Subject: Driverless carriers for a port-to-hub container line

We are setting up a driverless freight line for one customer, between its port terminal and its inland hub. For this we need a battery-electric road carrier without a cab that takes one 40 ft container. We expect to order about 50 a year.

The box is ISO 668 type 1AA: 12,192 × 2,438 × 2,591 mm, with ISO 1161 corner fittings on centres of 11,985 × 2,259 mm. Cranes set it down from above, and nobody is there to secure it. Box and cargo weigh up to 31 t, and the gross mass is 42 t. The route permit allows 17.5 m length, 2.55 m width, 4.0 m laden height and 10 t on an axle.

It must hold 80 km/h, cover 200 km of flat road on one charge, start laden on an 8% ramp and park laden on 15%. Traction is rated 400 kW at 700 V. Our CCS2 posts give 500 A, and a full charge may take two hours.

It reverses into the crane lanes by itself, many times a day. We would like a 12.5 m outer turning radius, as our lorries have. If you can't reach it, tell us the figure and we will re-mark the yards. After any single fault it must still steer and stop. A person on foot must be able to stop it from either end. Underrun protection follows UN R93 and R58.

It lives outdoors all year, with rain and road salt. Wheels come from our fleet stock: ISO 4107, ten studs, tyres 385/55 R22.5. Our workshop has an overhead crane and must be able to change a battery.

This is a middle-priced product: sound, but nothing for show. You are steel fabricators and vehicle body builders. Your plate-cutting bed takes 4 m and your panel-trimming table 2.5 m, and 50 a year won't pay for large press tools or moulds.

The designer's answer:

## What 31 t on four corners asks

The box touches the vehicle only at its corners: 31,000 × 9.81 / 4 = 76 kN each. The gross mass leaves 42 − 31 = 11 t for the vehicle. For road cases I take braking at 0.5 g and a bend of 0.3 g.

At 80 km/h on the flat, rolling drag (0.6%) is 2.5 kN and air drag about 1.7 kN. At 85% efficiency, 200 km takes about 275 kWh.

## One rigid vehicle, and its price in the yard

| Choice | Option | Result |
|---|---|---|
| Vehicle | Cabless tractor with semi-trailer | Can keep to 12.5 m, but reverses with a joint in it and adds a coupling and flexing lines; rejected |
| | **One rigid frame, five axles** | Reverses without a joint; sweeps 15 m |
| Batteries | Between the rails | Only one 630 mm pack fits across 854 mm: three packs, 225 kWh; too little |
| | **Outside the rails** | Six packs, 450 kWh |
| Unsteered axle | The last | Turning centre 11,950 + 920 mm = 12.9 m from the middle at 45° of lock |
| | **The third** | 8,750 + 920 mm = 9.7 m |

The third axle also drives. As it doesn't steer, its half shafts need no joints. Two 200 kW motors each turn one wheel through 22:1.

## Bringing the rear corners back to the axles

The front seats stand over axle 2. The box's length then puts the rear seats 1,585 mm behind axle 5, so the rails bend most over the rear axles. About axle 4, the rear corners give 152 kN × 3.19 m = 485 kNm, and axle 5's springs take back 81 kN × 1.6 m = 130 kNm. Each rail carries 178 kNm. With flanges of 250 × 15 and a 6 mm web, 340 deep, its modulus is 1,250 cm³, which gives 142 MPa, and about 150 through the air springs' bolt holes. The 180 mm flanges that serve further forward would give about 190 MPa even without the holes, more than I want in welded rails.

Between the axle groups the rails deepen to 650 mm, which makes room for air tanks, pumps and inverters. At the rear kinks the web is 15 mm thick, and gussets keep the turned flanges flat.

## Reaching over the tyres

Each seat stands on a welded box arm. At the front it has to rise over axle 2's mudguard, and the rear pair shares the same shape. Its weakest section is the knee, only 104 mm deep: 76 kN × 319 mm = 24.2 kNm on 319 cm³ gives 76 MPa. Local stress at the bend is estimated at 180 MPa. Self-locking 24 V worm drives turn the four twistlocks, so nobody has to secure the box.

## Four steered axles

One double-rod cylinder 90/50 per axle moves both knuckles through tie rods. At 160 bar it pushes 4,400 mm² × 16 MPa = 70 kN. On a lever of 195 mm this gives 13.7 kNm straight ahead, and on 136 mm at lock 9.5 kNm. I allow 7 kNm for turning the wheels at a creep; steering at standstill must be tested.

Welded box arms of 750 mm carry each axle, with two air springs. The heaviest steered axle puts (9.1 − 0.87) t × 9.81 / 2 = 40 kN on a spring that lifts 58 kN at 12 bar. The arms lead on the front two axles and trail on the rear three, so braking holds the nose up and the tail down.

## Still steering after a fault

One pump and accumulator steer axles 1 and 4, a second pair axles 2 and 5. If one circuit loses its oil, its axles trail on their caster going forward. In reverse the caster works against them, and they may swing out; a device that holds them straight isn't in the model yet. Three brake circuits have their own tanks and batteries. Axles 3 and 4 also have spring brakes for parking.

Four stop buttons, two behind the nose and two at the tail, cut traction and make the service brakes ramp to 0.35 g. The steering pumps stay powered.

The 700 V supply runs along the left rail and 24 V along the right; hoses and the motors' phase cables run between them. Lines to axles and wheels hang in free loops a fifth longer than full lock and travel need.

## Pieces for 50 vehicles a year

| Family | Material | Process | What it asks of the shape |
|---|---|---|---|
| Frame plates | S355 | Laser, some bent, welded | Flat parts; longest 3,960 mm; web and top-plate joints staggered by 150 mm or more |
| Flanges, guards, axle beams | S355 bar and tube | Sawn | Constant sections |
| Knuckles with spindles | 42CrMo4 | Cast, turned, milled, honed | Stock on the machined faces |
| Hubs | Ductile iron | Sand cast, turned | One casting for all ten; two drillings |
| Kingpins | 42CrMo4 | Turned, hardened, ground | One diameter |
| Nose, bumper, skirts, arches | ASA | Formed hot over a tool, trimmed | Drafted; skirt in three lengths up to 2,220 mm |
| Nose rack, door frames, covers | Aluminium | Laser or sawn; rack and frames welded | Flat plates and square tube |

Motors, reducer, brakes, bearings, air springs, dampers, cylinders, packs, glass and all electronics but the stop circuit's relay board are bought.

ASA grows far more than steel, so skirts hang on hooks, slide on their rails and are screwed at one point.

## Building and servicing

The frame is welded and painted, then takes equipment, batteries, locks and mudguards. Axles are built aside and lifted in. Bumper, skirts, arches, covers and wheels follow. The nose rack goes onto rubber mounts, and its skin is bonded on. To change a battery, the workshop lifts off the box, unscrews a cover, frees the pack's leads, hoses and four bolts, and hoists its 450 kg straight up. Two side doors and two rear hatches open the nose.

## Check against the brief

| Target | Verdict |
|---|---|
| Box, locked unattended | Provided for: four powered locks on the ISO centres. To be tested, as no sensor of its own reports a seated box. Each seat needs one that bars driving off with a box unseated |
| 31 t at 42 t gross | **Missed**: the seats and frame are sized for 31 t at rest, with fatigue from road shocks still to be worked out, but the vehicle is estimated at 12.6 t, not 11 t, which leaves 29.4 t on the road. Will you accept that, or must the vehicle lose 1.6 t? A permit for 43.6 t is no way out: it loads the rear tyres to their limit of 9.5 t an axle, with nothing left for uneven cargo or heavier arms |
| 17.5 × 2.55 × 4.0 m | Length and height met: 15.6 m and 3.79 m, or 3.91 m at full droop. Width to be measured: it is 2.55 m over the wheel arches, with nothing left for tolerances. The arches must come in by a tolerance still to be worked out, yet cover the tyres, which at 2,150 + 385 mm stand 2.54 m wide |
| 10 t an axle | To be tested: estimated 9.1 t with an even load; the tyres (load index 162) take 9.5 t. Uneven cargo may pass that, so how far aft its centre may lie must be worked out and agreed with you |
| 400 kW, 700 V | Met: 2 × 200 kW |
| 80 km/h | Met by gearing and power: 500 wheel rpm is 90 km/h, and 4.2 kN × 22.2 m/s = 93 of 400 kW |
| 200 km | Met by calculation with new packs: 275 kWh, and at most 46 kW × 2.5 h = 115 kWh for auxiliaries, make 390 of 450 kWh. The range on aged packs must be worked out with their maker |
| Start on 8% | Torque met: 2 × 650 × 22 / 0.475 = 60 kN against 35 kN. Grip to be tested: one driven axle needs friction of 0.4 |
| Park on 15% | To be tested; the spring brakes are sized for 18% |
| Charge in 2 h | To be tested: 450 kWh / 350 kW = 1.3 h before any taper |
| 12.5 m radius | **Missed**: about 15 m at the outer front corner. Please re-mark the yards for this, once the first vehicle's circle is measured |
| Reversing into crane lanes | To be tested |
| Steer and stop after one fault | Provided for going forward; open in reverse until freed axles are held straight. Both to be tested |
| Stop from either end | Partly met: two buttons at the tail; the front two face aft, 1.9 m behind the bumper, and are reached only from the side. They must move to the bumper's front corners |
| UN R93, R58 | To be tested; the front bar is estimated at 265 MPa under 80 kN near its end |
| Rain and salt | To be tested |
| Fleet wheels | Met for studs and tyres; the wheels need an offset of 140 mm, to be checked against the stock |
| Battery change by crane | Provided for: each pack comes straight up. To be tested, as no lifting eyes are drawn on it. It needs four rated ones |
| Shop limits | Met: plates up to 3,960 mm, trimmed panels under 2.3 m |
| Middle price | Not costed: bought parts and the ASA panels' forming tools must be priced for 50 a year before release |

Four weak spots remain:
- **Suspension arms:** in a laden 0.3 g bend, the flange edges are estimated at 345 MPa, close to the yield of S355. The welds there need ground toes and a fatigue test. Thicker flanges must bring the usual 1.5 against yield; they add mass.
- **Pivot clamps:** friction holds 2 × 0.15 × 235 = 70 kN, while that bend may bring 77 kN. The joint could then slip until the bolt bears. A larger bolt, with eccentrics to suit, must be worked out so that friction holds.
- **Tyre room:** on the bump stops, a front tyre passes its mudguard by only a few millimetres. Axles 1 and 2 need taller bump stops, which cost travel.
- **Tyre scrub:** one pair of steering-arm shapes serves all four axles, which costs up to about 2.5° of steering error in a bend. Each axle needs a pair shaped for its own place.

The model that follows doesn't have these changes yet. Next steps:

1. Size the suspension and steering arms, pivots, bump stops, arches and the device for freed axles, and work out the frame's fatigue.
2. Draw them, with the seat sensors, front buttons and lifting eyes; release waits for all of these.
3. Settle the payload and how far aft its centre may lie with you, with the added mass counted. Work out the range on aged packs, and price the bought parts and forming tools. Release waits for these too.
4. Build one vehicle and run the open tests before release.

design.py (build123d, millimetres) builds the pieces and their assembly, and ends with product, the parts list, where each made piece names the folder of its shop programs. Its other words: bodies: what moves as one, the first standing still; joins: how the copies of a body hold; joints: a tree, each at 0 in the pose drawn; stops: copies that meet at the end of a range; loops: pins that close a linkage; couples: gears, screws, belts and cables; rolls: how it runs on the floor; springs: their two ends; cables: drawn only; order: each copy with the way it comes from, and how far; show: about six seconds of the product at work; along: threaded on before the wire is fixed; bends: pressed aside as the other moves; carries: the load of its use; yearly: how many are made in a year; spec: the ratings, loads, sizes and flows of such a product; drives: what moves each axis; tools: tool points with their payload; tolerances: datums, sizes and fits that matter, by piece. Part 1 of 6:

FILE: design.py
"""Driverless battery-electric container carrier: five axles under one rigid frame.

x points to the vehicle's left, y rearward from the bumper, z up from the road.
"""
import math
from bisect import bisect
from collections import defaultdict
from functools import cache
from itertools import accumulate, cycle, pairwise

from build123d import *


# ---- Main sizes
LENGTH = 15600
HALF_WIDTH = 1275
AXLES = (1700, 3250, 10450, 12050, 13650)
DRIVEN = 2  # the third axle drives
STEER = {0: (45, 40), 1: (40, 36), 3: (21, 20), 4: (32, 29.5)}  # each steered axle's lock to either side: inner wheel, outer wheel
PARKED = (2, 3)  # these axles have spring brakes, which hold 42 t on a slope of 18%
TYRE_R, TYRE_W, TRACK = 475, 385, 2150  # 385/55 R22.5 is 996 across when free, and is drawn round at its loaded height
SEAT, PAYLOAD = 1200, 31000  # the load it is built for; on the road, the gross mass of 42 t leaves 29.4 t
BOX_L, BOX_W, BOX_H = 12192, 2438, 2591  # ISO 668 1AA
LOCK_X, LOCK_SPAN = 2259 / 2, 11985  # ISO 1161 corner fittings
LOCK_Y = (AXLES[1], AXLES[1] + LOCK_SPAN)
BOX_FRONT = LOCK_Y[0] - (BOX_L - LOCK_SPAN) / 2

WALL, NOSE_WALL, GLASS = 4, 3.5, 5
BOND, SEAM = 0.15, 0.18
BEAD, BEAD_W, GLASS_LAP, BROW_LAP = 5, 30, 20, 12  # elastic adhesive holds the skin to glass and metal, and takes up their tolerances and growth
BOW = 5500  # radius of the front in plan
SKIN_BACK = 2100
NOSE_ROWS = (  # height, front, half width, corner radius
    (980, 125, 1165, 420), (1950, 125, 1165, 420), (2250, 140, 1165, 415), (2550, 185, 1162, 395), (2800, 255, 1157, 365),
    (3000, 345, 1148, 330), (3120, 440, 1136, 300), (3200, 560, 1105, 265), (3245, 780, 1010, 235), (3260, 1130, 730, 200))
NOSE_FOOT, NOSE_SILL, NOSE_TOP, NOSE_REAR = 1035, 1160, 3270, 1980
SILL_RISE = (300, 760)  # where the lower edge climbs from foot to sill
FLARE, FLARE_RUN, FLARE_END = 14, 90, 1470
FLARE_LINE = ((250, 1150), (1150, 1400))  # y, z of the crease above the lower edge
SILL_SEAM, PILLAR_SEAM, PILLAR_TOP, QUARTER_SEAM, FLANK = 480, 375, 2950, 1480, (920, HALF_WIDTH)  # sill and pillar seams
FACE_FOOT, FACE_SPLIT, FACE_TOP, FACE_CORNER = 1200, 2195, 3185, 100
FACE_EDGE = ((605, 1290), (675, 1600), (768, 2050), (866, 2480), (933, 2780), (955, 2885), (976, 2985), (994, 3070), (1007, 3135), (1017, FACE_TOP))  # x, z
DOOR_REAR, DOOR_KNEE, DOOR_HEEL, DOOR_GAP = 1060, 1370, (1230, 1230), 5
DOOR_FRONT, DOOR_SEAL = 240, (14, 16)  # the seam ahead of the hinges; the seal's laps behind the frame and the door
DOOR_LIP = (DOOR_FRONT - 4, DOOR_FRONT + 21)
WINDOW = ((DOOR_FRONT, 1785, 5), (268, 2260, 600), (PILLAR_SEAM, 2605, 0), (402, 2692, 70), (610, 2750, 500),  # y, z, radius
          (DOOR_REAR, 2825, 20), (DOOR_REAR, 2335, 20), (560, 2255, 25), (525, 1950, 40))
SIDE_CAMERA, MARKER, LEAD_HOLE, AERIAL = (790, 1195), (1320, 1225), 16, (1040, 1300, 3430)
AERIAL_FOOT, AERIAL_HOLE, STRIP_HOLE, STRIP_LEAD = 3239, 14, 12, (-125, 1246)  # the aerial and the light strip are bonded over the holes for their leads
BUMPER_ROWS = (  # height, front, half width, corner radius, share of the sill's rise
    (180, 30, 1245, 270, 0), (250, 0, 1262, 280, 0), (805, 0, 1262, 280, 0), (835, 10, 1257, 286, 0.05), (920, 58, 1220, 320, 0.5),
    (1005, 110, 1178, 360, 1), (1050, 120, 1172, 365, 1), (1300, 122, 1170, 367, 0))
BUMPER_FOOT, BUMPER_SEAMS, BUMPER_VIEW, SHADOW_GAP = 235, (1000, 640), 66, 28
LIP_BAND = (383, 423, 790, 8)  # sunk band over the slot: from, to, half width, depth
SLOT = ((985, 277), (865, 338))
INSERT_Z, INSERT_TIP, INSERT_HEEL, INSERT_END = (290, 425), 835, 1040, (520, 610)
LAMP_Z, LAMP_START, LAMP_END, LAMP_CORNER = (598, 785), 1035, 730, 40
SIDE = 1245  # outer face of skirts and tail panels
SKIRT_Z, SKIRT_DEPTH, SKIRT_SEAMS = (215, 1085), 55, (5700, 7900)  # three lengths fit the router
SCOOP_Z, SCOOP_DEPTH, SCOOP_START, SCOOP_KNEE = (385, 605), 20, 3830, 4930
ARCH_IN, ARCH_OUT = (560, 1045, 480), (665, 1112, 525)  # half width, top, corner radius
ARCH_SHORT, ARCH_DRAFT, ARCH_LINK = 860, 8, (45, 15)  # a link joins the feet of two rear arches: height, thickness
FRONT_ARCH = ((-830, 235, 0), (-760, 800, 150), (-500, 1020, 200), (-300, 1118, 200), (350, 1118, 300), (665, 820, 400), (665, 235, 0))
FRONT_ARCH_BASE, ARCH_CLEAR = 1175, 16
LEDGE_Z, LEDGE_DEPTH, LEDGE_R = (360, 385, 720), 8, 30  # the front arch's leading leg steps in above its foot
REFLECTOR, REFLECTOR_AT = (100, 36, 6), (14620, 1060)
TAIL_FOOT = 300
GUARD, GUARD_X, GUARD_FOOT, GUARD_SHORT = (625, 1073, 435), (800, 1262), 300, 55  # mudguards, as the arches
GUARD_SHEET, GUARD_SEAT, GUARD_SCREWS = 3, (36, 60), (900, 1195)  # each lies on two stays by flats of that slope and length
GUARD_RISE, LEG_BRACKET_Z, ARCH_BRACKET = 12, 330, (50, 24, 3)  # the short mudguards stand higher; brackets bolt each arch to its mudguard
TRIM, TRIM_SPLIT = 3, 800  # black strips behind the bumper's openings
SLOT_TRIM_Z, INSERT_TRIM_Z, VENT, VENTS = (262, 355), (262, 445), (170, 22), 8

# ---- Frame
RAIL_X, FLANGE_W, FLANGE_T, WEB = 430, 180, 15, 6
WIDE_FLANGE, WIDE_Y, WIDE_TAPER = 250, (9330, 14700), 200  # wider where the overhang bends the rails: 145 MPa over the fourth axle at full load
FRAME_Y, FRAME_TOP, RAIL_FOOT, BELLY = (300, 15500), 1180, 840, 530
UNDER_TOP, WEB_FACE, RAIL_IN, RAIL_OUT = FRAME_TOP - FLANGE_T, RAIL_X + WEB / 2, RAIL_X - FLANGE_W / 2, RAIL_X + FLANGE_W / 2
KINKS = (3700, 4100, 9180, 9580)  # where the rails deepen and rise again
KNEE_WEB, KINK_GUSSET = 15, (100, 12)  # the rear kinks turn 410 kN of flange force into a thick web; height and thickness of the gussets there
TOP_JOINTS, WEB_JOINTS = (FRAME_Y[0], 3800, 7750, 11700, FRAME_Y[1]), (FRAME_Y[0], 3640, 7600, 9130, 9660, 13600, FRAME_Y[1])  # butt welds, ground flush
ARM = 750  # suspension arms lead on the first two axles and trail on the last three, so that the brakes hold the nose up and the tail down, and the caster stays
TURNED = (0, 1)
PIVOTS = [y + (ARM if axle in TURNED else -ARM) for axle, y in enumerate(AXLES)]
RAMP_PIVOT = PIVOTS[1]  # it lies under the ramps where the rails deepen
CRADLES = tuple(4200 + 1630 * k for k in range(4))
BAYS = [(a + b) / 2 for a, b in pairwise(CRADLES)]
CROSS_STRIP, CROSS_FLANGE, TAIL_CROSS = 130, (100, 10), 14400
CROSS_Y = sorted([FRAME_Y[0] + WEB / 2, 950, *PIVOTS, *LOCK_Y, TAIL_CROSS, FRAME_Y[1] - WEB / 2])
WINDOW_R, CROSS_FLARE = (35, 200), 100  # corners of the top plate's windows, ahead of the rear kinks and behind them; the flare of two flanges in the overhang
LOOM_X, LOOM_Z = 345, 1075
LOOM_HOLE, WEB_PORT, DECK_PORT, LOCK_PORT, GROMMET_LIP = 130, 84, 150, 22, 2
OUTRIGGER_W, OUTRIGGER_T, OUTRIGGER_OPEN, OUTRIGGER_FOOT = 260, 15, 1035, 1076  # 76 kN a seat: 100 MPa at the root, 180 at the skin of the knee
OUTRIGGER_RISE, OUTRIGGER_BEND, OUTRIGGER_FORK, COPE = 40, 30, (196, 1180, 25), 15  # the fork: its gap, its tips, its corners
HANGER_T, HANGER_FRONT, BRACE, BRACE_AT, RAMP_BRACE_AT = 10, 95, (80, 80, 5), (0, 215), (95, 115)  # a brace's y and z about its pivot
POST, BAR, BAR_Z = (80, 160, 10), (160, 120, 8), 440  # underrun guards
BAR_LENGTH, BAR_MITRE = 2300, 30  # UN R93: the front bar ends 70 inside the tyres; 80 kN near its end bend it to 265 MPa
BAR_Y = FRAME_Y[0] - BAR[0] / 2
GUARD_STRUT, STRUT_Y = (70, 70, 6), 14760  # UN R58: 180 kN at a rear post, 100 kN near the bar's end
STAY, STAY_END = (40, 40, 3), 1215
SHELF_Z, SHELF, SHELF_X, GUSSET_T = 372, (190, 12), (RAIL_OUT, 1170), 10  # seats of the battery packs
PACK, PACK_X, PACK_FOOT = (630, 1430, 520), 850, 15
SKIRT_POST, SKIRT_RAIL_Y, SKIRT_RAIL_Z, SKIRT_BOLT = (80, 6), (4100, 9700), (495, 1020), 24
RIVET_NUT = (11, 16)
HOOK_W, HOOK_LEGS, HOOK_PLAY = 120, (70, 32), 0.5  # skirts and tail panels hang on hooks, and slide on their rails as they warm
HOOK_ROOM = WALL + BOND + WALL + HOOK_PLAY  # from a panel's outside to its rail
SKIRT_HOOKS, SKIRT_FIXED = (4400, SKIRT_SEAMS[0], 6800, SKIRT_SEAMS[1], 8750, 9600), 6800  # two of them strap the seams; one is screwed to its rail
SKIRT_RAIL_X = SIDE - SCOOP_DEPTH - HOOK_ROOM - 40
TAIL_RAIL, TAIL_RAIL_Y, TAIL_POST_Y = (40, 40, 3), (14400, 15590), 14770
TAIL_HOOKS, TAIL_FIXED = ((14520, 15360), (14520, 15020, 15430)), 15020  # on the lower and the upper rail
TAIL_RAIL_X = SIDE - HOOK_ROOM - TAIL_RAIL[0]
COVER_T, COVER_SLOPE, COVER_CAP, COVER_RIB, COVER_RIBS = (4, 3), 11, (60, 8), (40, 40, 3), (250, 480)  # covers over the bays and the packs
FLOOR_T = 6
FLOOR_Z = BELLY + FLANGE_T + FLOOR_T
VALVE_AHEAD, VALVE_Z, PARKING_Y = 270, 945, 11000  # air valves sit inside the rails: from an axle toward its pivots; their height; the parking valves

# ---- Axles, about the axle's centre with the arms toward -y
BEAM, BEAM_END = (100, 200, 16), 750  # between its arms a beam is also the anti-roll bar, and twists
ARM_W, ARM_FLANGE_T, ARM_CHEEK, CHEEK_X = 110, 10, 8, 44  # each arm is a welded box, 220 deep at the beam
ARM_KNEE, ARM_TAPER, ARM_BEND, ARM_LAP = 170, 6, 20, 40
LAP_W, ARM_NECK = 200, 115  # both flanges flare from the neck to the beam; their welds there are full-strength, with ground toes
PIVOT_EYE, PIVOT_BUSH, PIVOT_HOLE, SLEEVE_L, PIVOT_SHIM = 120, (90, 55), 24.5, 120, (70, 3)
HANGER_GAP = SLEEVE_L + 2 * PIVOT_SHIM[1]
ECCENTRIC, THROW, ECCENTRIC_HEAD = 38, 4, (60, 12)  # turning a pivot's two eccentrics squares the axle to the frame
PIVOT_BOLT, PIVOT_THREAD, PIVOT_NUT = 200, 60, 24  # 235 kN of preload hold a sleeve against 70 kN
BUMP, DROOP = 65, 115  # on the air springs' bump stops, a tyre of the free size clears its arch and mudguard by 6 at every angle of steer
LIFT_RANGE = [round(math.degrees(math.asin(travel / ARM)), 1) for travel in (-DROOP, BUMP)]
PAD, PISTON_BOLTS, SPRING_BOLTS = 240, ((-45, 88), (45, 88)), ((-45, -70), (-45, 70))
SPRING_Z, SPRING_D = (BEAM[1] / 2 + ARM_FLANGE_T, RAIL_FOOT - TYRE_R), 300
LUG_T, LUG_REACH, BRACKET_REACH, LUG_X = 25, 80, 65, 200
DAMPER_EYE, PIN_PLAY = (32, 60, 40), 0.5  # bore, outside, width
DAMPER_FOOT, DAMPER_HEAD = (-BEAM[0] / 2 - LUG_REACH, 0), (WEB / 2 + BRACKET_REACH - ARM, 560)
CASE_X, DRIVE_FLANGE, MOTOR_Y, MOTOR_BOLT, RATIO = 150, (220, 320, 38), 280, 112, 22
DRIVE_TUBE_X = CASE_X + DRIVE_FLANGE[2]
DRIVE_BOLTS = [(a * y, b * z) for y, z in ((64, 130), (85, 75)) for a in (1, -1) for b in (1, -1)]
DRIVE_DOWELS, DRIVE_PILOT, MOTOR_PILOT = ((0, 130), (0, -130)), (90, 10), (180, 6)  # pilots: diameter, length
AXLE_GUSSET, AXLE_GUSSET_Y = (110, 55, 10), 27
DOWEL_D, DOWEL_L, DOWEL_DEPTH = 16, 50, 28
DOWEL_SLIP, DOWEL_POSITION = 16.1, 0.04  # a dowel is tight in knuckle or reducer, and slips into the piece that is bolted on

# ---- Steering, about the kingpin at the spindle's height, with z along the kingpin
KINGPIN_X, INCLINATION, CASTER = 920, 7, 5  # they leave a scrub radius of 97; braking at 0.5 g leaves 3.6 of caster when laden, and 1.7 when empty
JACKING = 0.85  # for each degree of steer the inner wheel lifts its axle by up to this much, which centres the wheels
KINGPIN_D, BUSH_D, BUSH_L = 45, 50, 54
EYE_R, EYE_H, EYE_BOSS = 50, 125, (55, 3)
THRUST_H, KINGPIN_SHIM, KINGPIN_FLOAT = 20, 2, 0.1  # the shim is chosen to leave that float
JAW, JAW_X, KNUCKLE_Z, KNUCKLE_W, EAR_R = (-THRUST_H, EYE_H + KINGPIN_SHIM + KINGPIN_FLOAT), 57, (-75, 182), 130, 50
EAR_W, EAR_TAIL = 116, 86  # the lower ear reaches inward, to spread the steering arm's bolts
ARM_BOLTS, ARM_DOWELS = [(x, y) for x in (78, -52) for y in (-29, 29)], ((22, 42), (22, -42))
CAP_SCREW_Y, KINGPIN_CAP_T, STEERING_ARM_T = 37, 6, 40
ACKERMANN, TIE_R = -7, 200  # the cylinder's lever is 195 straight ahead and 136 at the inner wheel's lock
RAM_AT, RAM, RAM_STROKE, RAM_HALF = (170, -25), (90, 50), 140, 390  # beyond the beam: y, z; bore, rod; to each side; half the rod's length
SLEEVED, SLEEVED_STROKE = 3, 70  # stop sleeves in the fourth axle's cylinder keep its spring brake chambers off the air springs and the beam
ANCHOR_X, ANCHOR, ANCHOR_BOLTS = 235, (100, 150, 40), ((25, 52), (25, -52))
BALL_D, BALL_H = 56, 35
STUD_CONE, STUD_TAPER, STUD_WASHER = 38, 1 / 10, (31, 56, 4)  # DIN 71831 taper, drawn in with 450 Nm; ISO 7089 washer
TIE_ROD_D, ROD_END, TIE_PITCHES = 40, 75, (3, 2)  # a turn of a tie rod sets the toe by the difference of its two pitches

# ---- Wheel ends, outward from the kingpin
WHEEL_MIDDLE, HUB_FACE = TRACK / 2 - KINGPIN_X, 295
STUDS, STUD_CIRCLE, STUD_D, STUD_L, WHEEL_BORE, WHEEL_DISC = 10, 335, 22, 83, 281, 14  # ISO 4107
NUT_GUARD, NUT_GUARD_T, NUT_GUARD_STRAP = (260, 420, 40), 2, (64, 44)  # ring round the wheel nuts: inside, outside, height
SPINDLE_D, SPINDLE_BORE, SPINDLE_END, SPINDLE_THREAD = 90, 55, 310, 85  # only the drive axle's spindles are hollow
SPINDLE_ROOT, SPINDLE_SHANK, AXLE_END = 110, 100, (80, (-110, 195))
CALIPER_X, CALIPER_BOLT_Z = 82, (70, 118, 166)  # three bolts of class 10.9 hold each caliper by friction
BEARING_D, BEARING_W, BEARINGS = 150, 45, (135, 245)  # taper rollers 33118
CUP_SEAT = BEARING_D - 0.08  # R7
SEAL, HUB_Z, HUB_BARREL, HUB_FLANGE = (115, 160, 14), (118, 315), 190, (385, 22)
CAP_SCREWS, SHAFT_BOLTS, CAP_CIRCLE, CAP_D, CAP_T = 6, 10, 215, 250, 2
CAP_RING, CAP_RING_SEAT = (170, 3), 2.3  # O-ring under cap or half shaft, squeezed by 23%
DISC_D, DISC_Z, DISC_FLANGE = 430, (118, 163), 14

# ---- Twistlocks, about the seat's face
COLLAR, LOCK_SHANK, LOCK_HEAD, LOCK_SEAT = (56, 104, 30.5), 40, 60, (150, 170, 20)
LOCK_INSET = 1.5  # an open head lies this far inside its collar's outline, so that no corner fitting can stand under it
LOCK_SHOULDER, LOCK_THREAD, LOCK_TANG = UNDER_TOP - SEAT - 0.5, (36, 19), (30, 20, -100)
LOCK_DRIVE, LOCK_SCREWS = (130, 190, 72), [(x, y) for x in (-55, 55) for y in (-78, 78)]

# ---- Nose frame and bumper carrier
PLATE, DECK_T = 5, 8  # the thicker aluminium is tapped
DECKS = (1238, 1700, 2305)  # upper faces of floor and shelves
NOSE_POST, NOSE_POSTS = (50, 50, 3), [(x, y) for y in (430, 1380) for x in (900, -900)]
HOOP_Y, REAR_WALL_Y, REAR_WALL_T = QUARTER_SEAM - PLATE / 2, 1900, 3  # the hoop's bead seals the quarter's seam
MOUNTS, MOUNT_D = [(x, y) for y in (495, 1470) for x in (470, -470)], 75
HATCH, HATCH_LAP, HATCH_T = ((110, 860), (1300, 2750)), 36, 2  # each opening in the rear wall: x, z
LOUVRE, LOUVRE_Z, LOUVRE_SCREWS = (500, 250, 40), (1470, 2580), [(x, y) for x in (-235, 235) for y in (-110, 110)]
SENSOR_TONGUE = (590, 980)  # here the upper shelf reaches the side windows, so that the lidars see down and aft
HINGE_Z, HINGE_T, RIB_T, HINGE_INSET, HINGE_Y, DOOR_SWING = (1410, 1730), 10, 8, 24, 280, 70
STILE, STILE_Y, STILE_Z, RIB_INSET = (30, 30, 2), (630, 1005), (1184, 2226), 62  # each door is bonded to a frame of two stiles, two hinge ribs, a head and a foot
FORMER_Z, FORMER_END, FORMER_POSTS = (BAR_Z + BAR[1] / 2, 797), 840, [(x, y) for x, y in ((330, 120), (-330, 120), (900, 300), (-900, 300))]
FORMER_BOLTS = [(x, BAR_Y) for x in (-720, -200, 200, 720)]
LAMP_SCREWS = ((1075, 240), (1150, 420), (1170, 650))
TAIL_WALL_Z, TAIL_BOLTS = (620, SKIRT_Z[1]), [(x, z) for x in (-380, 380) for z in (900, 1040)]
TAIL_STOPS, BUTTON_HOLE = ((1100, 1010), (-1100, 1010)), 22.5
RADIATOR_Y, RADIATOR_BOLTS = FRAME_Y[0] + POST[1], [(x, z) for x in (-RAIL_X, RAIL_X) for z in (560, 780)]
CORES, CORE_Z = ((-960, -480), (-380, 380), (480, 960)), (280, 820)  # they draw air through the bumper's slot and its open underside
CONTROL_BOX, CONTROL_AT, BOX_WALL = (300, 200, 70), (-480, 1050), 3
GASKET_T, GASKET_SEAT = 2, 1.6  # collars round the screws leave the lid's gasket squeezed by 20%
BOARD, BOARD_AT, BOARD_HOLES = (130, 90, 1.6), (-60, 0, 10), [(x, y) for x in (-60, 60) for y in (-40, 40)]
TERMINAL_Y, TERMINAL_X = 38, {"J1": -44, "J2": -22, "J3": 14, "J4": 20, "J5": 38, "J6": 44, "J7": 2, "J8": -16}
BOARD_RESTS = [(BOARD_AT[0], BOARD_AT[1] + y) for y in (-27, 27)]  # posts under the board, beside its terminals
BRAKE_TERMINALS = ("J5", "J7", "J8")  # one for each brake circuit; they lie on the front edge, with J4
GLANDS = tuple(range(-112, 113, 32))
FOOT_T, UNIT_SCREW = 8, 6  # feet of the bought units


# ---- Helpers
def polygon(corners):
    """A face through corners (u, v), each rounded if it has a radius as third number."""
    points = [Vector(c[0], c[1]) for c in corners]
    ends, edges = [], []
    for k, corner in enumerate(corners):
        here = points[k]
        back, on = (points[k - 1] - here).normalized(), (points[(k + 1) % len(points)] - here).normalized()
        radius, half = corner[2] if len(corner) > 2 else 0, math.radians(back.get_angle(on)) / 2
        reach = radius / math.tan(half) if radius else 0
        crown = here + (back + on).normalized() * (radius / math.sin(half) - radius) if radius else None
        ends.append((here + back * reach, crown, here + on * reach))
    for (start, crown, end), following in zip(ends, ends[1:] + ends[:1]):
        if crown is not None:
            edges.append(Edge.make_three_point_arc(start, crown, end))
        if (following[0] - end).length > 1e-6:
            edges.append(Edge.make_line(end, following[0]))
    face = Face(Wire(edges))
    return face if face.normal_at().Z > 0 else -face


def flowing(points):
    """The inner points as corners, each rounded as far as its neighbours leave room."""
    corners = []
    for before, here, after in zip(points, points[1:], points[2:]):
        back, on = Vector(*before[:2]) - Vector(*here[:2]), Vector(*after[:2]) - Vector(*here[:2])
        angle = abs(back.get_angle(on))
        corners.append((*here[:2], 0.4 * min(back.length, on.length) * math.tan(math.radians(angle) / 2) if angle < 179 else 0))
    return corners


def block(x, y, z, mode=Mode.ADD):
    """A box between the limits x, y and z, in the part that is being built."""
    with Locations((min(x), min(y), min(z))):
        Box(abs(x[1] - x[0]), abs(y[1] - y[0]), abs(z[1] - z[0]), align=Align.MIN, mode=mode)


def rod(d, start, end, mode=Mode.ADD):
    """A cylinder from one point to another, in the part that is being built."""
    way = Vector(end) - Vector(start)
    add(Solid.make_cylinder(d / 2, way.length, Plane(start, z_dir=way)), mode=mode)


def bore(d, start, end):
    rod(d, start, end, Mode.SUBTRACT)


def other_hand(shape):
    with BuildPart() as part:
        add(shape)
        mirror(about=Plane.YZ, mode=Mode.REPLACE)
    return part.part


def polar(radius, angle):
    return radius * math.cos(math.radians(angle)), radius * math.sin(math.radians(angle))


def ramp(value, start, end):
    """Rises smoothly from 0 at start to 1 at end."""
    t = min(max((value - start) / (end - start), 0), 1)
    return t * t * (3 - 2 * t)


def eased(rows, height):
    """The row at that height, on curves that pass through the given rows and never overshoot them."""
    steps = [b[0] - a[0] for a, b in pairwise(rows)]
    rates = [[(v - u) / h for u, v in zip(a, b)] for (a, b), h in zip(pairwise(rows), steps)]
    slopes = [rates[0], *([2 * p * q / (p + q) if p * q > 0 else 0 for p, q in zip(a, b)] for a, b in pairwise(rates)), rates[-1]]
    k = min(max(bisect([row[0] for row in rows], height) - 1, 0), len(steps) - 1)
    t, h = (height - rows[k][0]) / steps[k], steps[k]
    return [(1 + 2 * t) * (1 - t) ** 2 * a + t * (1 - t) ** 2 * h * p + t * t * (3 - 2 * t) * b + t * t * (t - 1) * h * q
            for a, b, p, q in zip(rows[k], rows[k + 1], slopes[k], slopes[k + 1])]


def along_girth(rows):
    """The rows, each led by its distance from the first along the skin."""
    runs = accumulate((math.hypot(b[0] - a[0], b[1] - a[1]) for a, b in pairwise(rows)), initial=0)
    return [(run, *row) for run, row in zip(runs, rows)]


def plan_point(front, half, corner, u):
    """A place on the outline in plan, and the way it faces: u runs 0 to 1 on the bow, to 2 on the corner, to 3 on the side."""
    meet = math.asin((half - corner) / (BOW - corner))
    middle = front + BOW - (BOW - corner) * math.cos(meet)
    side, u = math.copysign(1, u), abs(u)
    angle = meet * u if u < 1 else meet + (math.pi / 2 - meet) * min(u - 1, 1)
    out = Vector(side * math.sin(angle), -math.cos(angle))
    if u < 1:
        return Vector(0, front + BOW) + out * BOW, out
    return Vector(side * (half - corner), middle + max(u - 2, 0) * (SKIN_BACK - middle)) + out * corner, out


NOSE_GIRTH, BUMPER_GIRTH = along_girth(NOSE_ROWS), along_girth(BUMPER_ROWS)


def nose_skin(u, girth):
    z, *outline = eased(NOSE_GIRTH, girth)[1:]
    place, out = plan_point(*outline, u)
    (y0, z0), (y1, z1) = FLARE_LINE
    crease = z0 + (z1 - z0) * ramp(place.Y, y0 - 200, y1 + 200)
    flare = FLARE * ramp(z, crease, crease - FLARE_RUN) * ramp(place.Y, FLARE_END, y1)
    return place + out * flare + Vector(0, 0, z)


def bumper_skin(u, girth):
    z, *outline, share = eased(BUMPER_GIRTH, girth)[1:]
    place, out = plan_point(*outline, u)
    low, high, half, depth = LIP_BAND
    sunk = depth * ramp(z, low - 20, low + 10) * ramp(z, high + 15, high - 15) * ramp(abs(place.X), half, half - 150)
    return place - out * sunk + Vector(0, 0, z + share * (NOSE_SILL - NOSE_FOOT) * ramp(place.Y, *SILL_RISE))


def lofted(skin, levels, inset, roofed, bow=6):
    """The solid inside a skin, set in by inset square to its surface."""
    half = [k / bow for k in range(1, bow + 1)] + [1 + k / 10 for k in range(1, 11)] + [2 + (k / 14) ** 1.15 for k in range(1, 15)]
    half = sorted(half + [0.962, 0.985, 1.035, 1.965, 2.008, 2.022])  # closer where the curvature changes
    columns = [-u for u in reversed(half)] + [0] + half
    spacing = list(accumulate(((skin(b, 0) - skin(a, 0)).length for a, b in pairwise(columns)), initial=0))
    sections = []
    for girth in levels:
        points = []
        for u in columns:
            out = (skin(u + 0.001, girth) - skin(u - 0.001, girth)).cross(skin(u, girth + 0.1) - skin(u, girth - 0.1))
            if girth in (levels[0], levels[-1]):
                out = Vector(0, 0, 1) if roofed and girth else Vector(out.X, out.Y)
            points.append(skin(u, girth) - out.normalized() * inset)
        sections.append(Wire([Edge.make_spline(points, parameters=spacing), Edge.make_line(points[-1], points[0])]))
    return Solid.make_loft(sections)


@cache
def nose_body(inset):
    total = NOSE_GIRTH[-1][0]
    return lofted(nose_skin, [total * (0.35 * k / 64 + 0.65 * ramp(k, 0, 64)) for k in range(65)], inset, True)


@cache
def bumper_body(inset):
    total = BUMPER_GIRTH[-1][0]
    return lofted(bumper_skin, [total * k / 70 for k in range(71)], inset, False, bow=16)


def spot(skin, z, x=None, y=None):
    """The place on a skin's left half at height z that has the given x or y."""
    def root(miss, low, high):
        for _ in range(32):
            low, high = ((low + high) / 2, high) if miss((low + high) / 2) < 0 else (low, (low + high) / 2)
        return low
    rows = NOSE_GIRTH if skin is nose_skin else BUMPER_GIRTH
    girth = root(lambda g: eased(rows, g)[1] - z, 0, rows[-1][0])
    return skin(root(lambda u: skin(u, girth).X - x if y is None else skin(u, girth).Y - y, 0, 3), girth)


def view(angle):
    """The upright plane seen from that many degrees round from the front toward the left side."""
    across, depth = polar(1, angle)
    return Plane((0, 0, 0), x_dir=(across, depth, 0), z_dir=(depth, -across, 0))


def seen(angle, place, radius=0):
    flat = view(angle).to_local_coords(place)
    return flat.X, flat.Y, radius


def skin_wall(body):
    return NOSE_WALL if body is nose_body else WALL


def panel(body, limits, angle=0, openings=(), outer=0, wall=None):
    """The part of a skin that lies within limits (x, y, z), less the openings as seen from angle."""
    with BuildPart() as part:
        block(*((low + SEAM / 2, high - SEAM / 2) for low, high in limits))
        add(body(outer), mode=Mode.INTERSECT)
        add(body(outer + (wall or skin_wall(body))), mode=Mode.SUBTRACT)
        for opening in openings:
            extrude(view(angle) * opening, amount=LENGTH, both=True, mode=Mode.SUBTRACT)
    return part.part


CLEARANCE = {6: 6.6, 8: 9, 10: 11, 12: 13.5, 16: 17.5, 20: 22, 24: 26}
SIDE_VIEW, FRONT_VIEW = view(90), view(0)


def rectangle(u, v, radius=0):
    return polygon([(u[0], v[0], radius), (u[1], v[0], radius), (u[1], v[1], radius), (u[0], v[1], radius)])


def centred(width, length, radius=0):
    return rectangle((-width / 2, width / 2), (-length / 2, length / 2), radius)


def disc(d, at=(0, 0)):
    return Pos(*at) * Face(Wire.make_circle(d / 2))


def discs(d, places):
    return [disc(d, at) for at in places]


def circle_of(count, d, start=0):
    return [polar(d / 2, start + 360 * k / count) for k in range(count)]


def plate(outline, thickness, cuts=(), plane=Plane.XY):
    """A flat piece that rises from plane. Holes drawn at a thread's size are tapped."""
    with BuildPart() as part:
        extrude(plane * outline, amount=thickness, dir=plane.z_dir)
        if cuts:
            extrude([plane * cut for cut in cuts], amount=thickness, dir=plane.z_dir, mode=Mode.SUBTRACT)
    return part.part


def tube(size, length, holes=()):
    """A rectangular tube (width, height, wall) along z from 0, with holes (d, from, to)."""
    width, height, wall = size
    with BuildPart() as part:
        extrude(centred(width, height, 1.5 * wall) - centred(width - 2 * wall, height - 2 * wall, wall / 2), amount=length, dir=(0, 0, 1))
        for hole in holes:
            bore(*hole)
    return part.part


def turned(profile, cuts=()):
    """A piece turned about z from its profile (radius, z), with holes through it along z."""
    with BuildPart() as part:
        revolve(Plane.XZ * polygon(profile), Axis.Z)
        if cuts:
            extrude(list(cuts), amount=1000, both=True, mode=Mode.SUBTRACT)
    return part.part


def ring(inside, outside, start, end, chamfer=0.0):
    """The profile of a ring between two diameters, with lead-in chamfers."""
    a, b, c = inside / 2, outside / 2, chamfer
    if not c:
        return [(a, start), (b, start), (b, end), (a, end)]
    return [(a + c, start), (b - c, start), (b, start + c), (b, end - c), (b - c, end), (a + c, end), (a, end - c), (a, start + c)]


def strip(base, before, after, thickness):
    """The section of a bent strip. Its base lies on the origin; each bend (angle, inner radius, straight after it) turns it up, or down if negative."""
    def edge_line(height):
        edges = [Edge.make_line((-base / 2, height), (base / 2, height))] if base else []
        ends = []
        for side, bends in ((-1, before), (1, after)):
            here, heading = Vector(side * base / 2, height), 0
            for angle, radius, straight in bends:
                reach = radius + thickness - height if angle > 0 else -radius - height
                spoke = lambda turn: Vector(side * math.sin(math.radians(turn)), -math.cos(math.radians(turn))) * reach
                centre = here - spoke(heading)
                edges.append(Edge.make_three_point_arc(here, centre + spoke(heading + angle / 2), centre + spoke(heading + angle)))
                heading += angle
                here, run = centre + spoke(heading), polar(straight, heading)
                if straight:
                    edges.append(Edge.make_line(here, here + Vector(side * run[0], run[1])))
                    here += Vector(side * run[0], run[1])
            ends.append(here)
        return edges, ends
    (under, a), (over, b) = edge_line(0), edge_line(thickness)
    return Face(Wire.combine(under + over + [Edge.make_line(p, q) for p, q in zip(a, b)])[0])


def bent(shape, cuts=()):
    """A piece bent about y from (base, before, after, thickness, width), with cuts through its base."""
    *section, width = shape
    with BuildPart() as part:
        extrude(Plane.XZ * strip(*section), amount=width / 2, both=True)
        if cuts:
            extrude(list(cuts), amount=section[-1], dir=(0, 0, 1), mode=Mode.SUBTRACT)
    return part.part


def plan(row, inset, end):
    """The outline in plan of a skin's upright part, set in, from its front to y = end."""
    _, front, half, corner = row[:4]
    def at(u):
        place, out = plan_point(front, half, corner, u)
        return place - out * inset
    rear = [Vector(side * (half - inset), end) for side in (1, -1)]
    arcs = [Edge.make_three_point_arc(*map(at, us)) for us in ((-2, -1.5, -1), (-1, 0, 1), (1, 1.5, 2))]
    return Face(Wire(arcs + [Edge.make_line(a, b) for a, b in pairwise([at(2), *rear, at(-2)])]))


# ---- Nose panels. Each has its limits, the side it is trimmed from, and what is trimmed away.
def face_edge(angle, lap=0):
    """The edge of the black face from its foot to its top, as rounded corners seen from angle."""
    (x0, z0), (x1, z1) = FACE_EDGE[:2]
    foot = spot(nose_skin, FACE_FOOT - lap, x=x0 + lap - (z0 - FACE_FOOT) * (x1 - x0) / (z1 - z0))
    edge = [seen(angle, foot, FACE_CORNER), *(seen(angle, spot(nose_skin, z, x=x + lap)) for x, z in FACE_EDGE[1:])]
    return [edge[0], *flowing(edge), edge[-1]]


def sill_line(drop=0):
    """Side view of the nose's lower edge."""
    return [(SILL_RISE[0] + 40, NOSE_FOOT - drop, 250), (SILL_RISE[1] - 40, NOSE_SILL - drop, 250)]


def pillar_trim():
    face = polygon([(0, FACE_FOOT), *face_edge(0), (0, FACE_TOP)])
    foot, waist, head = (seen(0, spot(nose_skin, z, y=y)) for y, z, _ in WINDOW[:3])
    door = polygon([(foot[0], 900), (foot[0], foot[1] + 150, 2000), (*waist[:2], WINDOW[1][2]), head, (HALF_WIDTH, head[1] + 400), (HALF_WIDTH, 900)])
    return ((SILL_SEAM, HALF_WIDTH), (0, PILLAR_SEAM), (NOSE_FOOT, PILLAR_TOP)), 0, [face, door]


def side_trim():
    start, *bends, top = face_edge(90)[3:]
    beyond = [b + (b - a) / 2 for a, b in zip(bends[-1][:2], top)]
    face = polygon([(0, start[1]), start[:2], *bends, beyond, (0, beyond[1])])
    door = polygon([(0, 900), (0, WINDOW[2][1] - 100), *WINDOW[2:6], (DOOR_REAR, DOOR_KNEE, 30), (*DOOR_HEEL, 30), (DOOR_HEEL[0], 900)])
    return (FLANK, (PILLAR_SEAM, QUARTER_SEAM - DOOR_GAP / 2), (NOSE_SILL, FACE_TOP)), 90, [face, door, disc(LEAD_HOLE, MARKER)]


def door_trim():
    gap, (front, *_, rear, step, knee) = DOOR_GAP, WINDOW
    above = polygon([(0, front[1] - 25), (front[0] - 20, front[1] - 22), knee, step, (rear[0] - gap, rear[1]),
                     (rear[0] - gap, DOOR_KNEE - gap / 2, 30), (DOOR_HEEL[0] - gap, DOOR_HEEL[1] - gap / 2, 30), (DOOR_HEEL[0] - gap, 900),
                     (SKIN_BACK, 900), (SKIN_BACK, NOSE_TOP), (0, NOSE_TOP)])
    below = polygon([(0, 900), (0, NOSE_FOOT), *sill_line(), (SKIN_BACK, NOSE_SILL), (SKIN_BACK, 900)])
    return (FLANK, (DOOR_FRONT + 2 * gap, DOOR_HEEL[0]), (NOSE_FOOT, rear[1] + gap)), 90, [above, below, disc(LEAD_HOLE, SIDE_CAMERA)]


SILL_LIMITS = ((-SILL_SEAM, SILL_SEAM), (0, PILLAR_SEAM), (NOSE_FOOT, FACE_FOOT))
ROOF_LIMITS = ((-HALF_WIDTH, HALF_WIDTH), (0, NOSE_REAR), (FACE_TOP, NOSE_TOP))
QUARTER_LIMITS = (FLANK, (QUARTER_SEAM + DOOR_GAP / 2, NOSE_REAR), (NOSE_SILL, FACE_TOP))


def make_nose_sill():
    return panel(nose_body, SILL_LIMITS)


def aerial_seat():
    """Where the aerial stands on the roof, and the way the roof faces there."""
    return max(nose_body(0).find_intersection_points(Axis((*AERIAL[:2], 0), (0, 0, 1))), key=lambda hit: hit[0].Z)


def make_roof():
    at, out = aerial_seat()
    with BuildPart() as part:
        add(panel(nose_body, ROOF_LIMITS))
        bore(AERIAL_HOLE, at + out * 10, at - out * 10)
    return part.part


@cache
def make_pillar_left():
    return panel(nose_body, *pillar_trim())


@cache
def make_nose_side_left():
    return panel(nose_body, *side_trim())


@cache
def make_quarter_left():
    return panel(nose_body, QUARTER_LIMITS)


@cache
def make_door_left():
    return panel(nose_body, *door_trim())


def make_pillar_right():
    return other_hand(make_pillar_left())


def make_nose_side_right():
    return other_hand(make_nose_side_left())


def make_quarter_right():
    return other_hand(make_quarter_left())


def make_door_right():
    return other_hand(make_door_left())


GLASS_LAYER, BEAD_LAYER = (NOSE_WALL + BEAD + BOND, GLASS), (NOSE_WALL, BEAD)  # depth under the skin, thickness
SIDE_LIMITS = (FLANK[0] - 60, FLANK[1]), (0, QUARTER_SEAM), (NOSE_FOOT, FACE_TOP)


def under_skin(layer, limits, angle, outline):
    """The part of a layer under the nose's skin that lies within an outline as seen from angle."""
    with BuildPart() as part:
        add(panel(nose_body, limits, outer=layer[0], wall=layer[1]))
        extrude(view(angle) * outline, amount=LENGTH, both=True, mode=Mode.INTERSECT)
    return part.part


def grown(outline, by):
    return Face(outline.outer_wire().offset_2d(by))


def face_outline(lap):
    edge = face_edge(0, lap)[:-1] + [(FACE_EDGE[-1][0] + lap, FACE_TOP + lap)]
    return polygon(edge + [(-c[0], *c[1:]) for c in reversed(edge)])


def behind_face(layer, outline, low=NOSE_FOOT, high=FACE_TOP + BROW_LAP, start=-HALF_WIDTH):
    return under_skin(layer, ((start, HALF_WIDTH), (0, NOSE_REAR), (low, high)), 0, outline)


def make_face_lower():
    return behind_face(GLASS_LAYER, face_outline(GLASS_LAP) - disc(STRIP_HOLE, STRIP_LEAD), high=FACE_SPLIT - 2)


def make_face_upper():
    return behind_face(GLASS_LAYER, face_outline(GLASS_LAP), low=FACE_SPLIT + 2)


@cache
def make_face_bead_left():
    """It runs round both panes, where they lap behind the panels, and seals the seam between them."""
    seam = rectangle((-HALF_WIDTH, HALF_WIDTH), (FACE_SPLIT - 6, FACE_SPLIT + 6))
    return behind_face(BEAD_LAYER, face_outline(GLASS_LAP) - (face_outline(0) - seam), start=0)


def make_face_bead_right():
    return other_hand(make_face_bead_left())


def window_outline():
    return polygon([corner for corner in WINDOW if corner[2]])


def pane_outline():
    """The pane laps behind its opening, except where the door's front edge swings in."""
    return grown(window_outline(), GLASS_LAP + 2) - polygon([(0, 0), (0, WINDOW[0][1] - 140), (HINGE_Y + 40, WINDOW[0][1] + 50), (HINGE_Y + 40, 0)])


def doorway(lap):
    front, *_, rear, step, knee = (corner[:2] for corner in WINDOW)
    outline = polygon([(DOOR_FRONT, 900), front, knee, step, rear, (DOOR_REAR, DOOR_KNEE), DOOR_HEEL, (DOOR_HEEL[0], 900)])
    return Face(outline.outer_wire().offset_2d(lap, kind=Kind.INTERSECTION))


@cache
def make_window_left():
    return under_skin(GLASS_LAYER, (FLANK, *SIDE_LIMITS[1:]), 90, pane_outline())


@cache
def make_window_bead_left():
    return under_skin(BEAD_LAYER, (FLANK, *SIDE_LIMITS[1:]), 90, pane_outline() - window_outline() - doorway(DOOR_SEAL[0]))


def ahead_of(start, end, drop=0):
    """Side view of the doorway's front part between two y, up to that far under the window."""
    (y0, z0, _), (y1, z1, _) = WINDOW[0], WINDOW[-1]
    return polygon([(start, 900), *((y, z0 - drop + (z1 - z0) * (y - y0) / (y1 - y0)) for y in (start, end)), (end, 900)])


@cache
def make_door_seal_left():
    """It lies on the nose, behind those edges of the door that swing out."""
    below = rectangle((SILL_RISE[1], SKIN_BACK), (0, NOSE_SILL))
    return under_skin(BEAD_LAYER, SIDE_LIMITS, 90, doorway(DOOR_SEAL[0]) - doorway(-DOOR_SEAL[1]) - below - ahead_of(0, HINGE_Y))


@cache
def make_door_lip_left():
    """The door's front edge swings in, so its seal lies on the door and shuts against the pillar from behind."""
    return under_skin(BEAD_LAYER, SIDE_LIMITS, 90, ahead_of(*DOOR_LIP, drop=2))


def make_window_right():
    return other_hand(make_window_left())


def make_window_bead_right():
    return other_hand(make_window_bead_left())


def make_door_seal_right():
    return other_hand(make_door_seal_left())


def make_door_lip_right():
    return other_hand(make_door_lip_left())


# ---- Bumper panels
BUMPER_TOP = NOSE_FOOT - SHADOW_GAP


def bumper_spot(angle, z, radius=0, **where):
    return seen(angle, spot(bumper_skin, z, **where), radius)


def bumper_trim():
    (x0, z0), (x1, z1), (low, high) = *SLOT, INSERT_Z
    slot = polygon([(-x0, z0, 6), (x0, z0, 6), (x1, z1, 40), (-x1, z1, 40)])
    inserts = [polygon([(side * INSERT_TIP, high, 6), (side * HALF_WIDTH, high), (side * HALF_WIDTH, low), (side * INSERT_HEEL, low)]) for side in (1, -1)]
    return ((-BUMPER_SEAMS[0], BUMPER_SEAMS[0]), (-10, PILLAR_SEAM), (BUMPER_FOOT, BUMPER_TOP)), 0, [slot, *inserts]


def corner_trim():
    a, far = BUMPER_VIEW, SKIN_BACK
    start = bumper_spot(a, LAMP_Z[0], x=LAMP_START)[0]
    lamp = polygon([(start, LAMP_Z[0], LAMP_CORNER), (far, LAMP_Z[0]), (far, LAMP_Z[1]), (start, LAMP_Z[1], LAMP_CORNER)])
    insert = polygon([bumper_spot(a, INSERT_Z[1], x=INSERT_TIP), bumper_spot(a, INSERT_Z[0], 40, x=INSERT_HEEL),
                      bumper_spot(a, INSERT_Z[0], 20, y=INSERT_END[1]), bumper_spot(a, INSERT_Z[1], 20, y=INSERT_END[0])])
    (y0, z0, radius), (y1, z1, _) = sill_line(SHADOW_GAP)
    crest = z0 + (z1 - z0) * (BUMPER_SEAMS[1] - y0) / (y1 - y0)
    knee, end = bumper_spot(a, BUMPER_TOP, y=y0)[0], bumper_spot(a, BUMPER_TOP, y=BUMPER_SEAMS[1])[0]
    above = polygon([(0, z0), (knee, z0, radius), (2 * end - knee, 2 * crest - z0), (2 * end - knee, 1400), (0, 1400)])
    return ((BUMPER_SEAMS[0], HALF_WIDTH), (0, BUMPER_SEAMS[1]), (BUMPER_FOOT, crest)), a, [lamp, insert, above]


def wing_trim():
    lamp = polygon([(0, LAMP_Z[0]), (LAMP_END, LAMP_Z[0], LAMP_CORNER), (LAMP_END, LAMP_Z[1], LAMP_CORNER), (0, LAMP_Z[1])])
    line = sill_line(SHADOW_GAP)
    above = polygon([line[0][:2], line[1], (SKIN_BACK, line[1][1]), (SKIN_BACK, 1400), (line[0][0], 1400)])
    arch = Pos(AXLES[0], 0) * Face(polygon(front_arch_outline()).outer_wire().offset_2d(BOND))
    return ((BUMPER_SEAMS[0], HALF_WIDTH), (BUMPER_SEAMS[1], AXLES[0] - 200), (BUMPER_FOOT, line[1][1])), 90, [lamp, above, arch]


def make_bumper():
    return panel(bumper_body, *bumper_trim())


@cache
def make_bumper_corner_left():
    return panel(bumper_body, *corner_trim())


@cache
def make_wing_left():
    return panel(bumper_body, *wing_trim())


def make_bumper_corner_right():
    return other_hand(make_bumper_corner_left())


def make_wing_right():
    return other_hand(make_wing_left())


# ---- Arches and skirts: drawn on the left side, the arches about their axle
def arch_outline(half, top, radius, foot=0):
    return [(-half, foot), (-half, top, radius), (half, top, radius), (half, foot)]


def front_arch_outline():
    return [(FRONT_ARCH[0][0] - 25, 30), *FRONT_ARCH[1:-1], (FRONT_ARCH[-1][0], 30)]


def ridge(outline, base, inset, ledge=None):
    """An arch's moulding as a solid on its base plane: drafted flanks and a rounded crown."""
    below, lean = 20, math.tan(math.radians(ARCH_DRAFT))
    shrink = inset / math.cos(math.radians(ARCH_DRAFT)) - below * lean
    plane = view(90).offset(base - below)
    with BuildPart() as part:
        extrude(plane * Face(polygon(outline).outer_wire().offset_2d(-shrink, kind=Kind.INTERSECTION)), amount=HALF_WIDTH - base + below - inset, taper=ARCH_DRAFT)
        opening = polygon(arch_outline(*ARCH_IN, foot=-100)).outer_wire().offset_2d(shrink, kind=Kind.INTERSECTION)
        wider = opening.offset_2d(2 * (HALF_WIDTH - base) * lean + 2 * below * lean, kind=Kind.INTERSECTION)
        add(Solid.make_loft([plane * opening, plane.offset(2 * (HALF_WIDTH - base + below)) * wider], ruled=True), mode=Mode.SUBTRACT)
        if ledge:
            extrude(FRONT_VIEW * ledge, amount=ARCH_REACH, mode=Mode.SUBTRACT)
        crown = [edge for face in part.faces() if face.normal_at().X > 0.9 for edge in face.edges()]
        fillet([edge for edge in crown if crown.count(edge) == 1 and edge.center().Z > 100], 10 - inset)
    return part.part


@cache
def arch_body(inset):
    return ridge(arch_outline(*ARCH_OUT), SIDE, inset)


@cache
def front_arch_body(inset):
    (foot, step, top), crown, sink = LEDGE_Z, HALF_WIDTH - inset, inset * math.tan(math.atan2(LEDGE_DEPTH, LEDGE_Z[1] - LEDGE_Z[0]) / 2)
    ledge = polygon([(crown, SKIRT_Z[0]), (crown, foot - sink, LEDGE_R - inset), (crown - LEDGE_DEPTH, step - sink, LEDGE_R + inset), (crown, top, 100 * LEDGE_R),
                     (crown, SEAT), (ARCH_X[1], SEAT), (ARCH_X[1], SKIRT_Z[0])])
    return ridge(front_arch_outline(), FRONT_ARCH_BASE, inset, ledge)


ARCH_X, ARCH_REACH = (SIDE + SEAM / 2, HALF_WIDTH + 10), 900

ARCH_LIMITS = (ARCH_X, (-ARCH_REACH, ARCH_REACH), (SKIRT_Z[0], SEAT))
SHORT_ARCH_LIMITS = (ARCH_X, (-ARCH_REACH, ARCH_REACH), (ARCH_SHORT, SEAT))
FRONT_LEG_LIMITS = (ARCH_X, (-ARCH_REACH, 0), (SKIRT_Z[0], ARCH_SHORT))
REAR_LEG_LIMITS = (ARCH_X, (0, ARCH_REACH), (TAIL_FOOT, ARCH_SHORT))
FRONT_ARCH_LIMITS = ((FRONT_ARCH_BASE, HALF_WIDTH + 10), (-ARCH_REACH, ARCH_REACH), (BUMPER_FOOT, SEAT))


def make_arch():
    return panel(arch_body, ARCH_LIMITS)


def make_short_arch():
    return panel(arch_body, SHORT_ARCH_LIMITS)


@cache
def make_skirt_leg_left():
    return panel(arch_body, FRONT_LEG_LIMITS)


@cache
def make_tail_leg_left():
    return panel(arch_body, REAR_LEG_LIMITS)


@cache
def make_front_arch_left():
    """Its inner flank is cut back to the depth of the other arches, which clears the tyre at full bump."""
    with BuildPart() as part:
        add(panel(front_arch_body, FRONT_ARCH_LIMITS))
        extrude(SIDE_VIEW.offset(SIDE) * polygon(arch_outline(*(size + ARCH_CLEAR for size in ARCH_IN))), amount=100, dir=(-1, 0, 0), mode=Mode.SUBTRACT)
    return part.part


def make_skirt_leg_right():
    return other_hand(make_skirt_leg_left())


def make_tail_leg_right():
    return other_hand(make_tail_leg_left())


def make_front_arch_right():
    return other_hand(make_front_arch_left())


@cache
def skirt_body(inset):
    """The whole skirt as a solid: turned in at top and bottom, with a scoop that drops from the second arch and runs aft."""
    (foot, top), (low, high), bevel = SKIRT_Z, SCOOP_Z, inset * math.tan(math.radians(22.5))
    back, face = SIDE - SKIRT_DEPTH - 20, SIDE - inset
    section = polygon([(back, foot - 4), (SIDE - 14, foot, 24), (SIDE, foot + 110, 200), (SIDE, top, 24), (back, top + 6)])
    slope = (top - high) / (SCOOP_KNEE - SCOOP_START)
    start, end = AXLES[1] + 100, AXLES[2] - 100
    scoop = polygon([(start, low, 50), (end, low, 50), (end, high, 50), (SCOOP_KNEE, high, 60), (SCOOP_START + 110, top - 110 * slope, 50), (start, top - 110 * slope, 50)])
    with BuildPart() as part:
        extrude(Plane.XZ.offset(-AXLES[1]) * Face(section.outer_wire().offset_2d(-inset) if inset else section.outer_wire()), amount=AXLES[2] - AXLES[1], dir=(0, 1, 0))
        mouth = scoop.outer_wire().offset_2d(bevel + 5, kind=Kind.INTERSECTION)
        extrude(view(90).offset(face + 5) * Face(mouth), amount=SCOOP_DEPTH + 5, dir=(-1, 0, 0), taper=45, mode=Mode.SUBTRACT)
        for level, radius in ((face, 30 - inset), (face - SCOOP_DEPTH, 20 + inset)):
            fillet(part.edges().filter_by(lambda e: abs(e.bounding_box().center().X - level) < 0.01 and low - 30 < e.center().Z < top - 30 and AXLES[1] + 1 < e.center().Y < AXLES[2] - 1), radius)
    return part.part


def arch_cut(axle, lap=25):
    """The opening in a white panel that an arch covers."""
    return Pos(AXLES[axle], 0) * polygon(arch_outline(*(size - lap for size in ARCH_OUT)))


SKIRT_X, SKIRT_HIGH = (SIDE - SKIRT_DEPTH, HALF_WIDTH), (0, SEAT)
SKIRT_MIDDLE_LIMITS = (SKIRT_X, SKIRT_SEAMS, SKIRT_HIGH)


def skirt_front_trim():
    return (SKIRT_X, (AXLES[1] + 330, SKIRT_SEAMS[0]), SKIRT_HIGH), 90, [arch_cut(1)]


def skirt_rear_trim():
    return (SKIRT_X, (SKIRT_SEAMS[1], AXLES[2] - 330), SKIRT_HIGH), 90, [arch_cut(2)]


def make_skirt_middle():
    return panel(skirt_body, SKIRT_MIDDLE_LIMITS)


@cache
def make_skirt_front_left():
    return panel(skirt_body, *skirt_front_trim())


@cache
def make_skirt_rear_left():
    return panel(skirt_body, *skirt_rear_trim())


def make_skirt_front_right():
    return other_hand(make_skirt_front_left())


def make_skirt_rear_right():
    return other_hand(make_skirt_rear_left())


def make_scoop_end():
    """Carries the third arch's flank on into the scoop."""
    half, floor = (SCOOP_Z[1] - SCOOP_Z[0]) / 2 - 1, -SCOOP_DEPTH
    return plate(polygon([(0, -half), (0, half), (floor, half - SCOOP_DEPTH - 8), (floor, SCOOP_DEPTH + 8 - half)]), WALL, plane=FRONT_VIEW.offset(-WALL / 2))


# ---- Container, the payload
FITTING, FITTING_FLOOR, APERTURE = (162, 178, 118), 28.5, (64, 124)


def corrugation(length, pitch, depth):
    """The outer line of a corrugated wall: distance along it, and how far it is set in."""
    count = int(length // pitch)
    start = (length - count * pitch) / 2
    waves = [(start + pitch * (k + part), sunk) for k in range(count) for part, sunk in ((0.13, 0), (0.37, depth), (0.63, depth), (0.87, 0))]
    return [(0, 0), *waves, (length, 0)]


def brick(x, y, z):
    return Solid.make_box(abs(x[1] - x[0]), abs(y[1] - y[0]), abs(z[1] - z[0]), Plane((min(x), min(y), min(z))))


def corner_fitting(x, y, z):
    """One corner of the container; x, y and z are 1 or -1."""
    half = BOX_W / 2
    middle, end, base = (x * LOCK_X, BOX_L / 2 + y * LOCK_SPAN / 2), BOX_L / 2 * (1 + y), BOX_H / 2 * (1 - z)
    with BuildPart() as part:
        block((x * (half - FITTING[0]), x * half), (end - y * FITTING[1], end), (base, base + z * FITTING[2]))
        block((middle[0] - 62, middle[0] + 62), (middle[1] - 64, middle[1] + 64), (base + z * FITTING_FLOOR, base + z * 104), Mode.SUBTRACT)
        extrude(Pos(*middle, base) * stadium(*APERTURE), amount=40, both=True, mode=Mode.SUBTRACT)
        extrude(view(90).offset(x * half) * Pos(middle[1], base + z * 66) * stadium(51, 70), amount=35, both=True, mode=Mode.SUBTRACT)
        extrude(view(0).offset(-end) * Pos(middle[0], base + z * 66) * stadium(51, 70), amount=45, both=True, mode=Mode.SUBTRACT)
    return part.part


def make_container():
    half, sheet, post, sill, header = BOX_W / 2, 3, FITTING[1], 165, 115
    inner, length, across = half - 155, (post, BOX_L - post), (60 - half, half - 60)
    members = [brick(across, (124, BOX_L - 124), z) for z in ((sill - 28, sill), (BOX_H - 28, BOX_H - 24))]  # floor and roof
    walls = [[(x - inner, 10 + sunk) for x, sunk in corrugation(2 * inner, 250, 45)]]
    walls[0] += [(x, y + sheet) for x, y in reversed(walls[0])]
    hollows, vent = [], post + corrugation(BOX_L - 2 * post, 278, 36)[2][0] + 36  # the vents sit in the first and last troughs
    for side in (1, -1):
        line = [(side * (half - 8 - sunk), post + y) for y, sunk in corrugation(BOX_L - 2 * post, 278, 36)]
        walls.append(line + [(x - side * sheet, y) for x, y in reversed(line)])
        members += [brick((side * (half - 60), side * (half - 4)), length, z) for z in ((15, sill), (BOX_H - 75, BOX_H - 15))]
        hollows.append(brick((side * (half - 28), side * half), (post + 20, BOX_L - post - 20), (27, sill - 14)))
        members += [brick((side * (half - 45), side * (half - 20)), (y - 30, y + 30), (BOX_H - 400, BOX_H - 195)) for y in (vent, BOX_L - vent)]
        members += [brick((side * (half - 45), side * (half - 24)), (y - 15, y + 15), (1100, 1190)) for y in (vent, BOX_L - vent)]  # lashing lugs
        members += [brick((side * inner, side * (half - 4)), y, (FITTING[2], BOX_H - FITTING[2])) for y in ((4, post + 6), (BOX_L - post - 6, BOX_L - 4))]
        members.append(brick((side * 3, side * inner), (BOX_L - 90, BOX_L - 50), (sill, BOX_H - header)))  # doors and locking bars
        hollows += [brick((side * 110, side * (inner - 100)), (BOX_L - 75, BOX_L - 50), (z - 110, z + 110)) for z in (520, 960, 1560, 2020)]
        for x in (260, 700):
            members.append(Solid.make_cylinder(17, BOX_H - sill - header + 40, Plane((side * x, BOX_L - 28, sill - 20))))
            members.append(brick((side * x, side * (x + 330)), (BOX_L - 50, BOX_L - 22), (1240, 1275)))
    members += [brick((-inner, inner), y, z) for y in ((4, 124), (BOX_L - 124, BOX_L - 4)) for z in ((15, sill), (BOX_H - header, BOX_H - 15))]
    members.append(brick((60, 180), (0, 4), (BOX_H - 95, BOX_H - 50)))  # a plate on the front header
    hollows += [brick((-half, half), (y - 180, y + 180), (27, sill - 30)) for y in (3630, 7420)]  # fork pockets
    with BuildPart() as part:
        add(members + [corner_fitting(x, y, z) for x in (1, -1) for y in (1, -1) for z in (1, -1)])
        add(hollows, mode=Mode.SUBTRACT)
        extrude([Pos(0, 0, sill) * polygon(wall) for wall in walls], amount=BOX_H - sill - 70, dir=(0, 0, 1), clean=False)
    return part.part


def stadium(width, length):
    return polygon([(x * width / 2, y * length / 2, width / 2) for x, y in ((1, 1), (-1, 1), (-1, -1), (1, -1))])


# ---- Frame, drawn where it stands
def rail_depth(y):
    """Height of the bottom flange's upper face."""
    share = min(max(min(y - KINKS[0], KINKS[3] - y) / (KINKS[1] - KINKS[0]), 0), 1)
    return RAIL_FOOT + FLANGE_T - share * (RAIL_FOOT - BELLY)


def flange_spread(y):
    """How much wider the top flanges are at y, to each side."""
    return (WIDE_FLANGE - FLANGE_W) / 2 * min(max(1 + min(y - WIDE_Y[0], WIDE_Y[1] - y) / WIDE_TAPER, 0), 1)


BAY_L = CRADLES[1] - CRADLES[0]
BAY_COVER_SCREWS = [(x, way * (BAY_L / 2 - 35)) for x in (-250, 250) for way in (1, -1)]


def top_plate(k):
    """One plate is the top flange of both rails and of the crossmembers, so that no weld lies in their corners."""
    start, end = TOP_JOINTS[k:k + 2]
    edge = [(RAIL_OUT + flange_spread(y), y) for y in sorted({start, end, *WIDE_Y, WIDE_Y[0] - WIDE_TAPER, WIDE_Y[1] + WIDE_TAPER}) if start <= y <= end]
    strips = [(max(y - half, FRAME_Y[0] - 1), y + half) for y in sorted([*CROSS_Y, *CRADLES]) for half in [(OUTRIGGER_W if y in LOCK_Y else CROSS_STRIP) / 2]]
    windows = [rectangle((-half, half), (a[1], b[0]), min(corner, (b[0] - a[1]) / 2 - 1)) for a, b in pairwise(strips) if a[1] < end and b[0] > start
               for half, corner in [(RAIL_IN - flange_spread(b[0]), WINDOW_R[1] if a[1] > KINKS[3] else WINDOW_R[0])]]
    holes = discs(8, [(x, bay + y) for bay in BAYS for x, y in BAY_COVER_SCREWS if start < bay + y < end]) + (discs(CLEARANCE[12], MOUNTS) if k == 0 else [])
    return plate(polygon(edge + [(-x, y) for x, y in reversed(edge)]), FLANGE_T, windows + holes)


def make_top_plate_front():
    return top_plate(0)


def make_top_plate_middle():
    return top_plate(1)
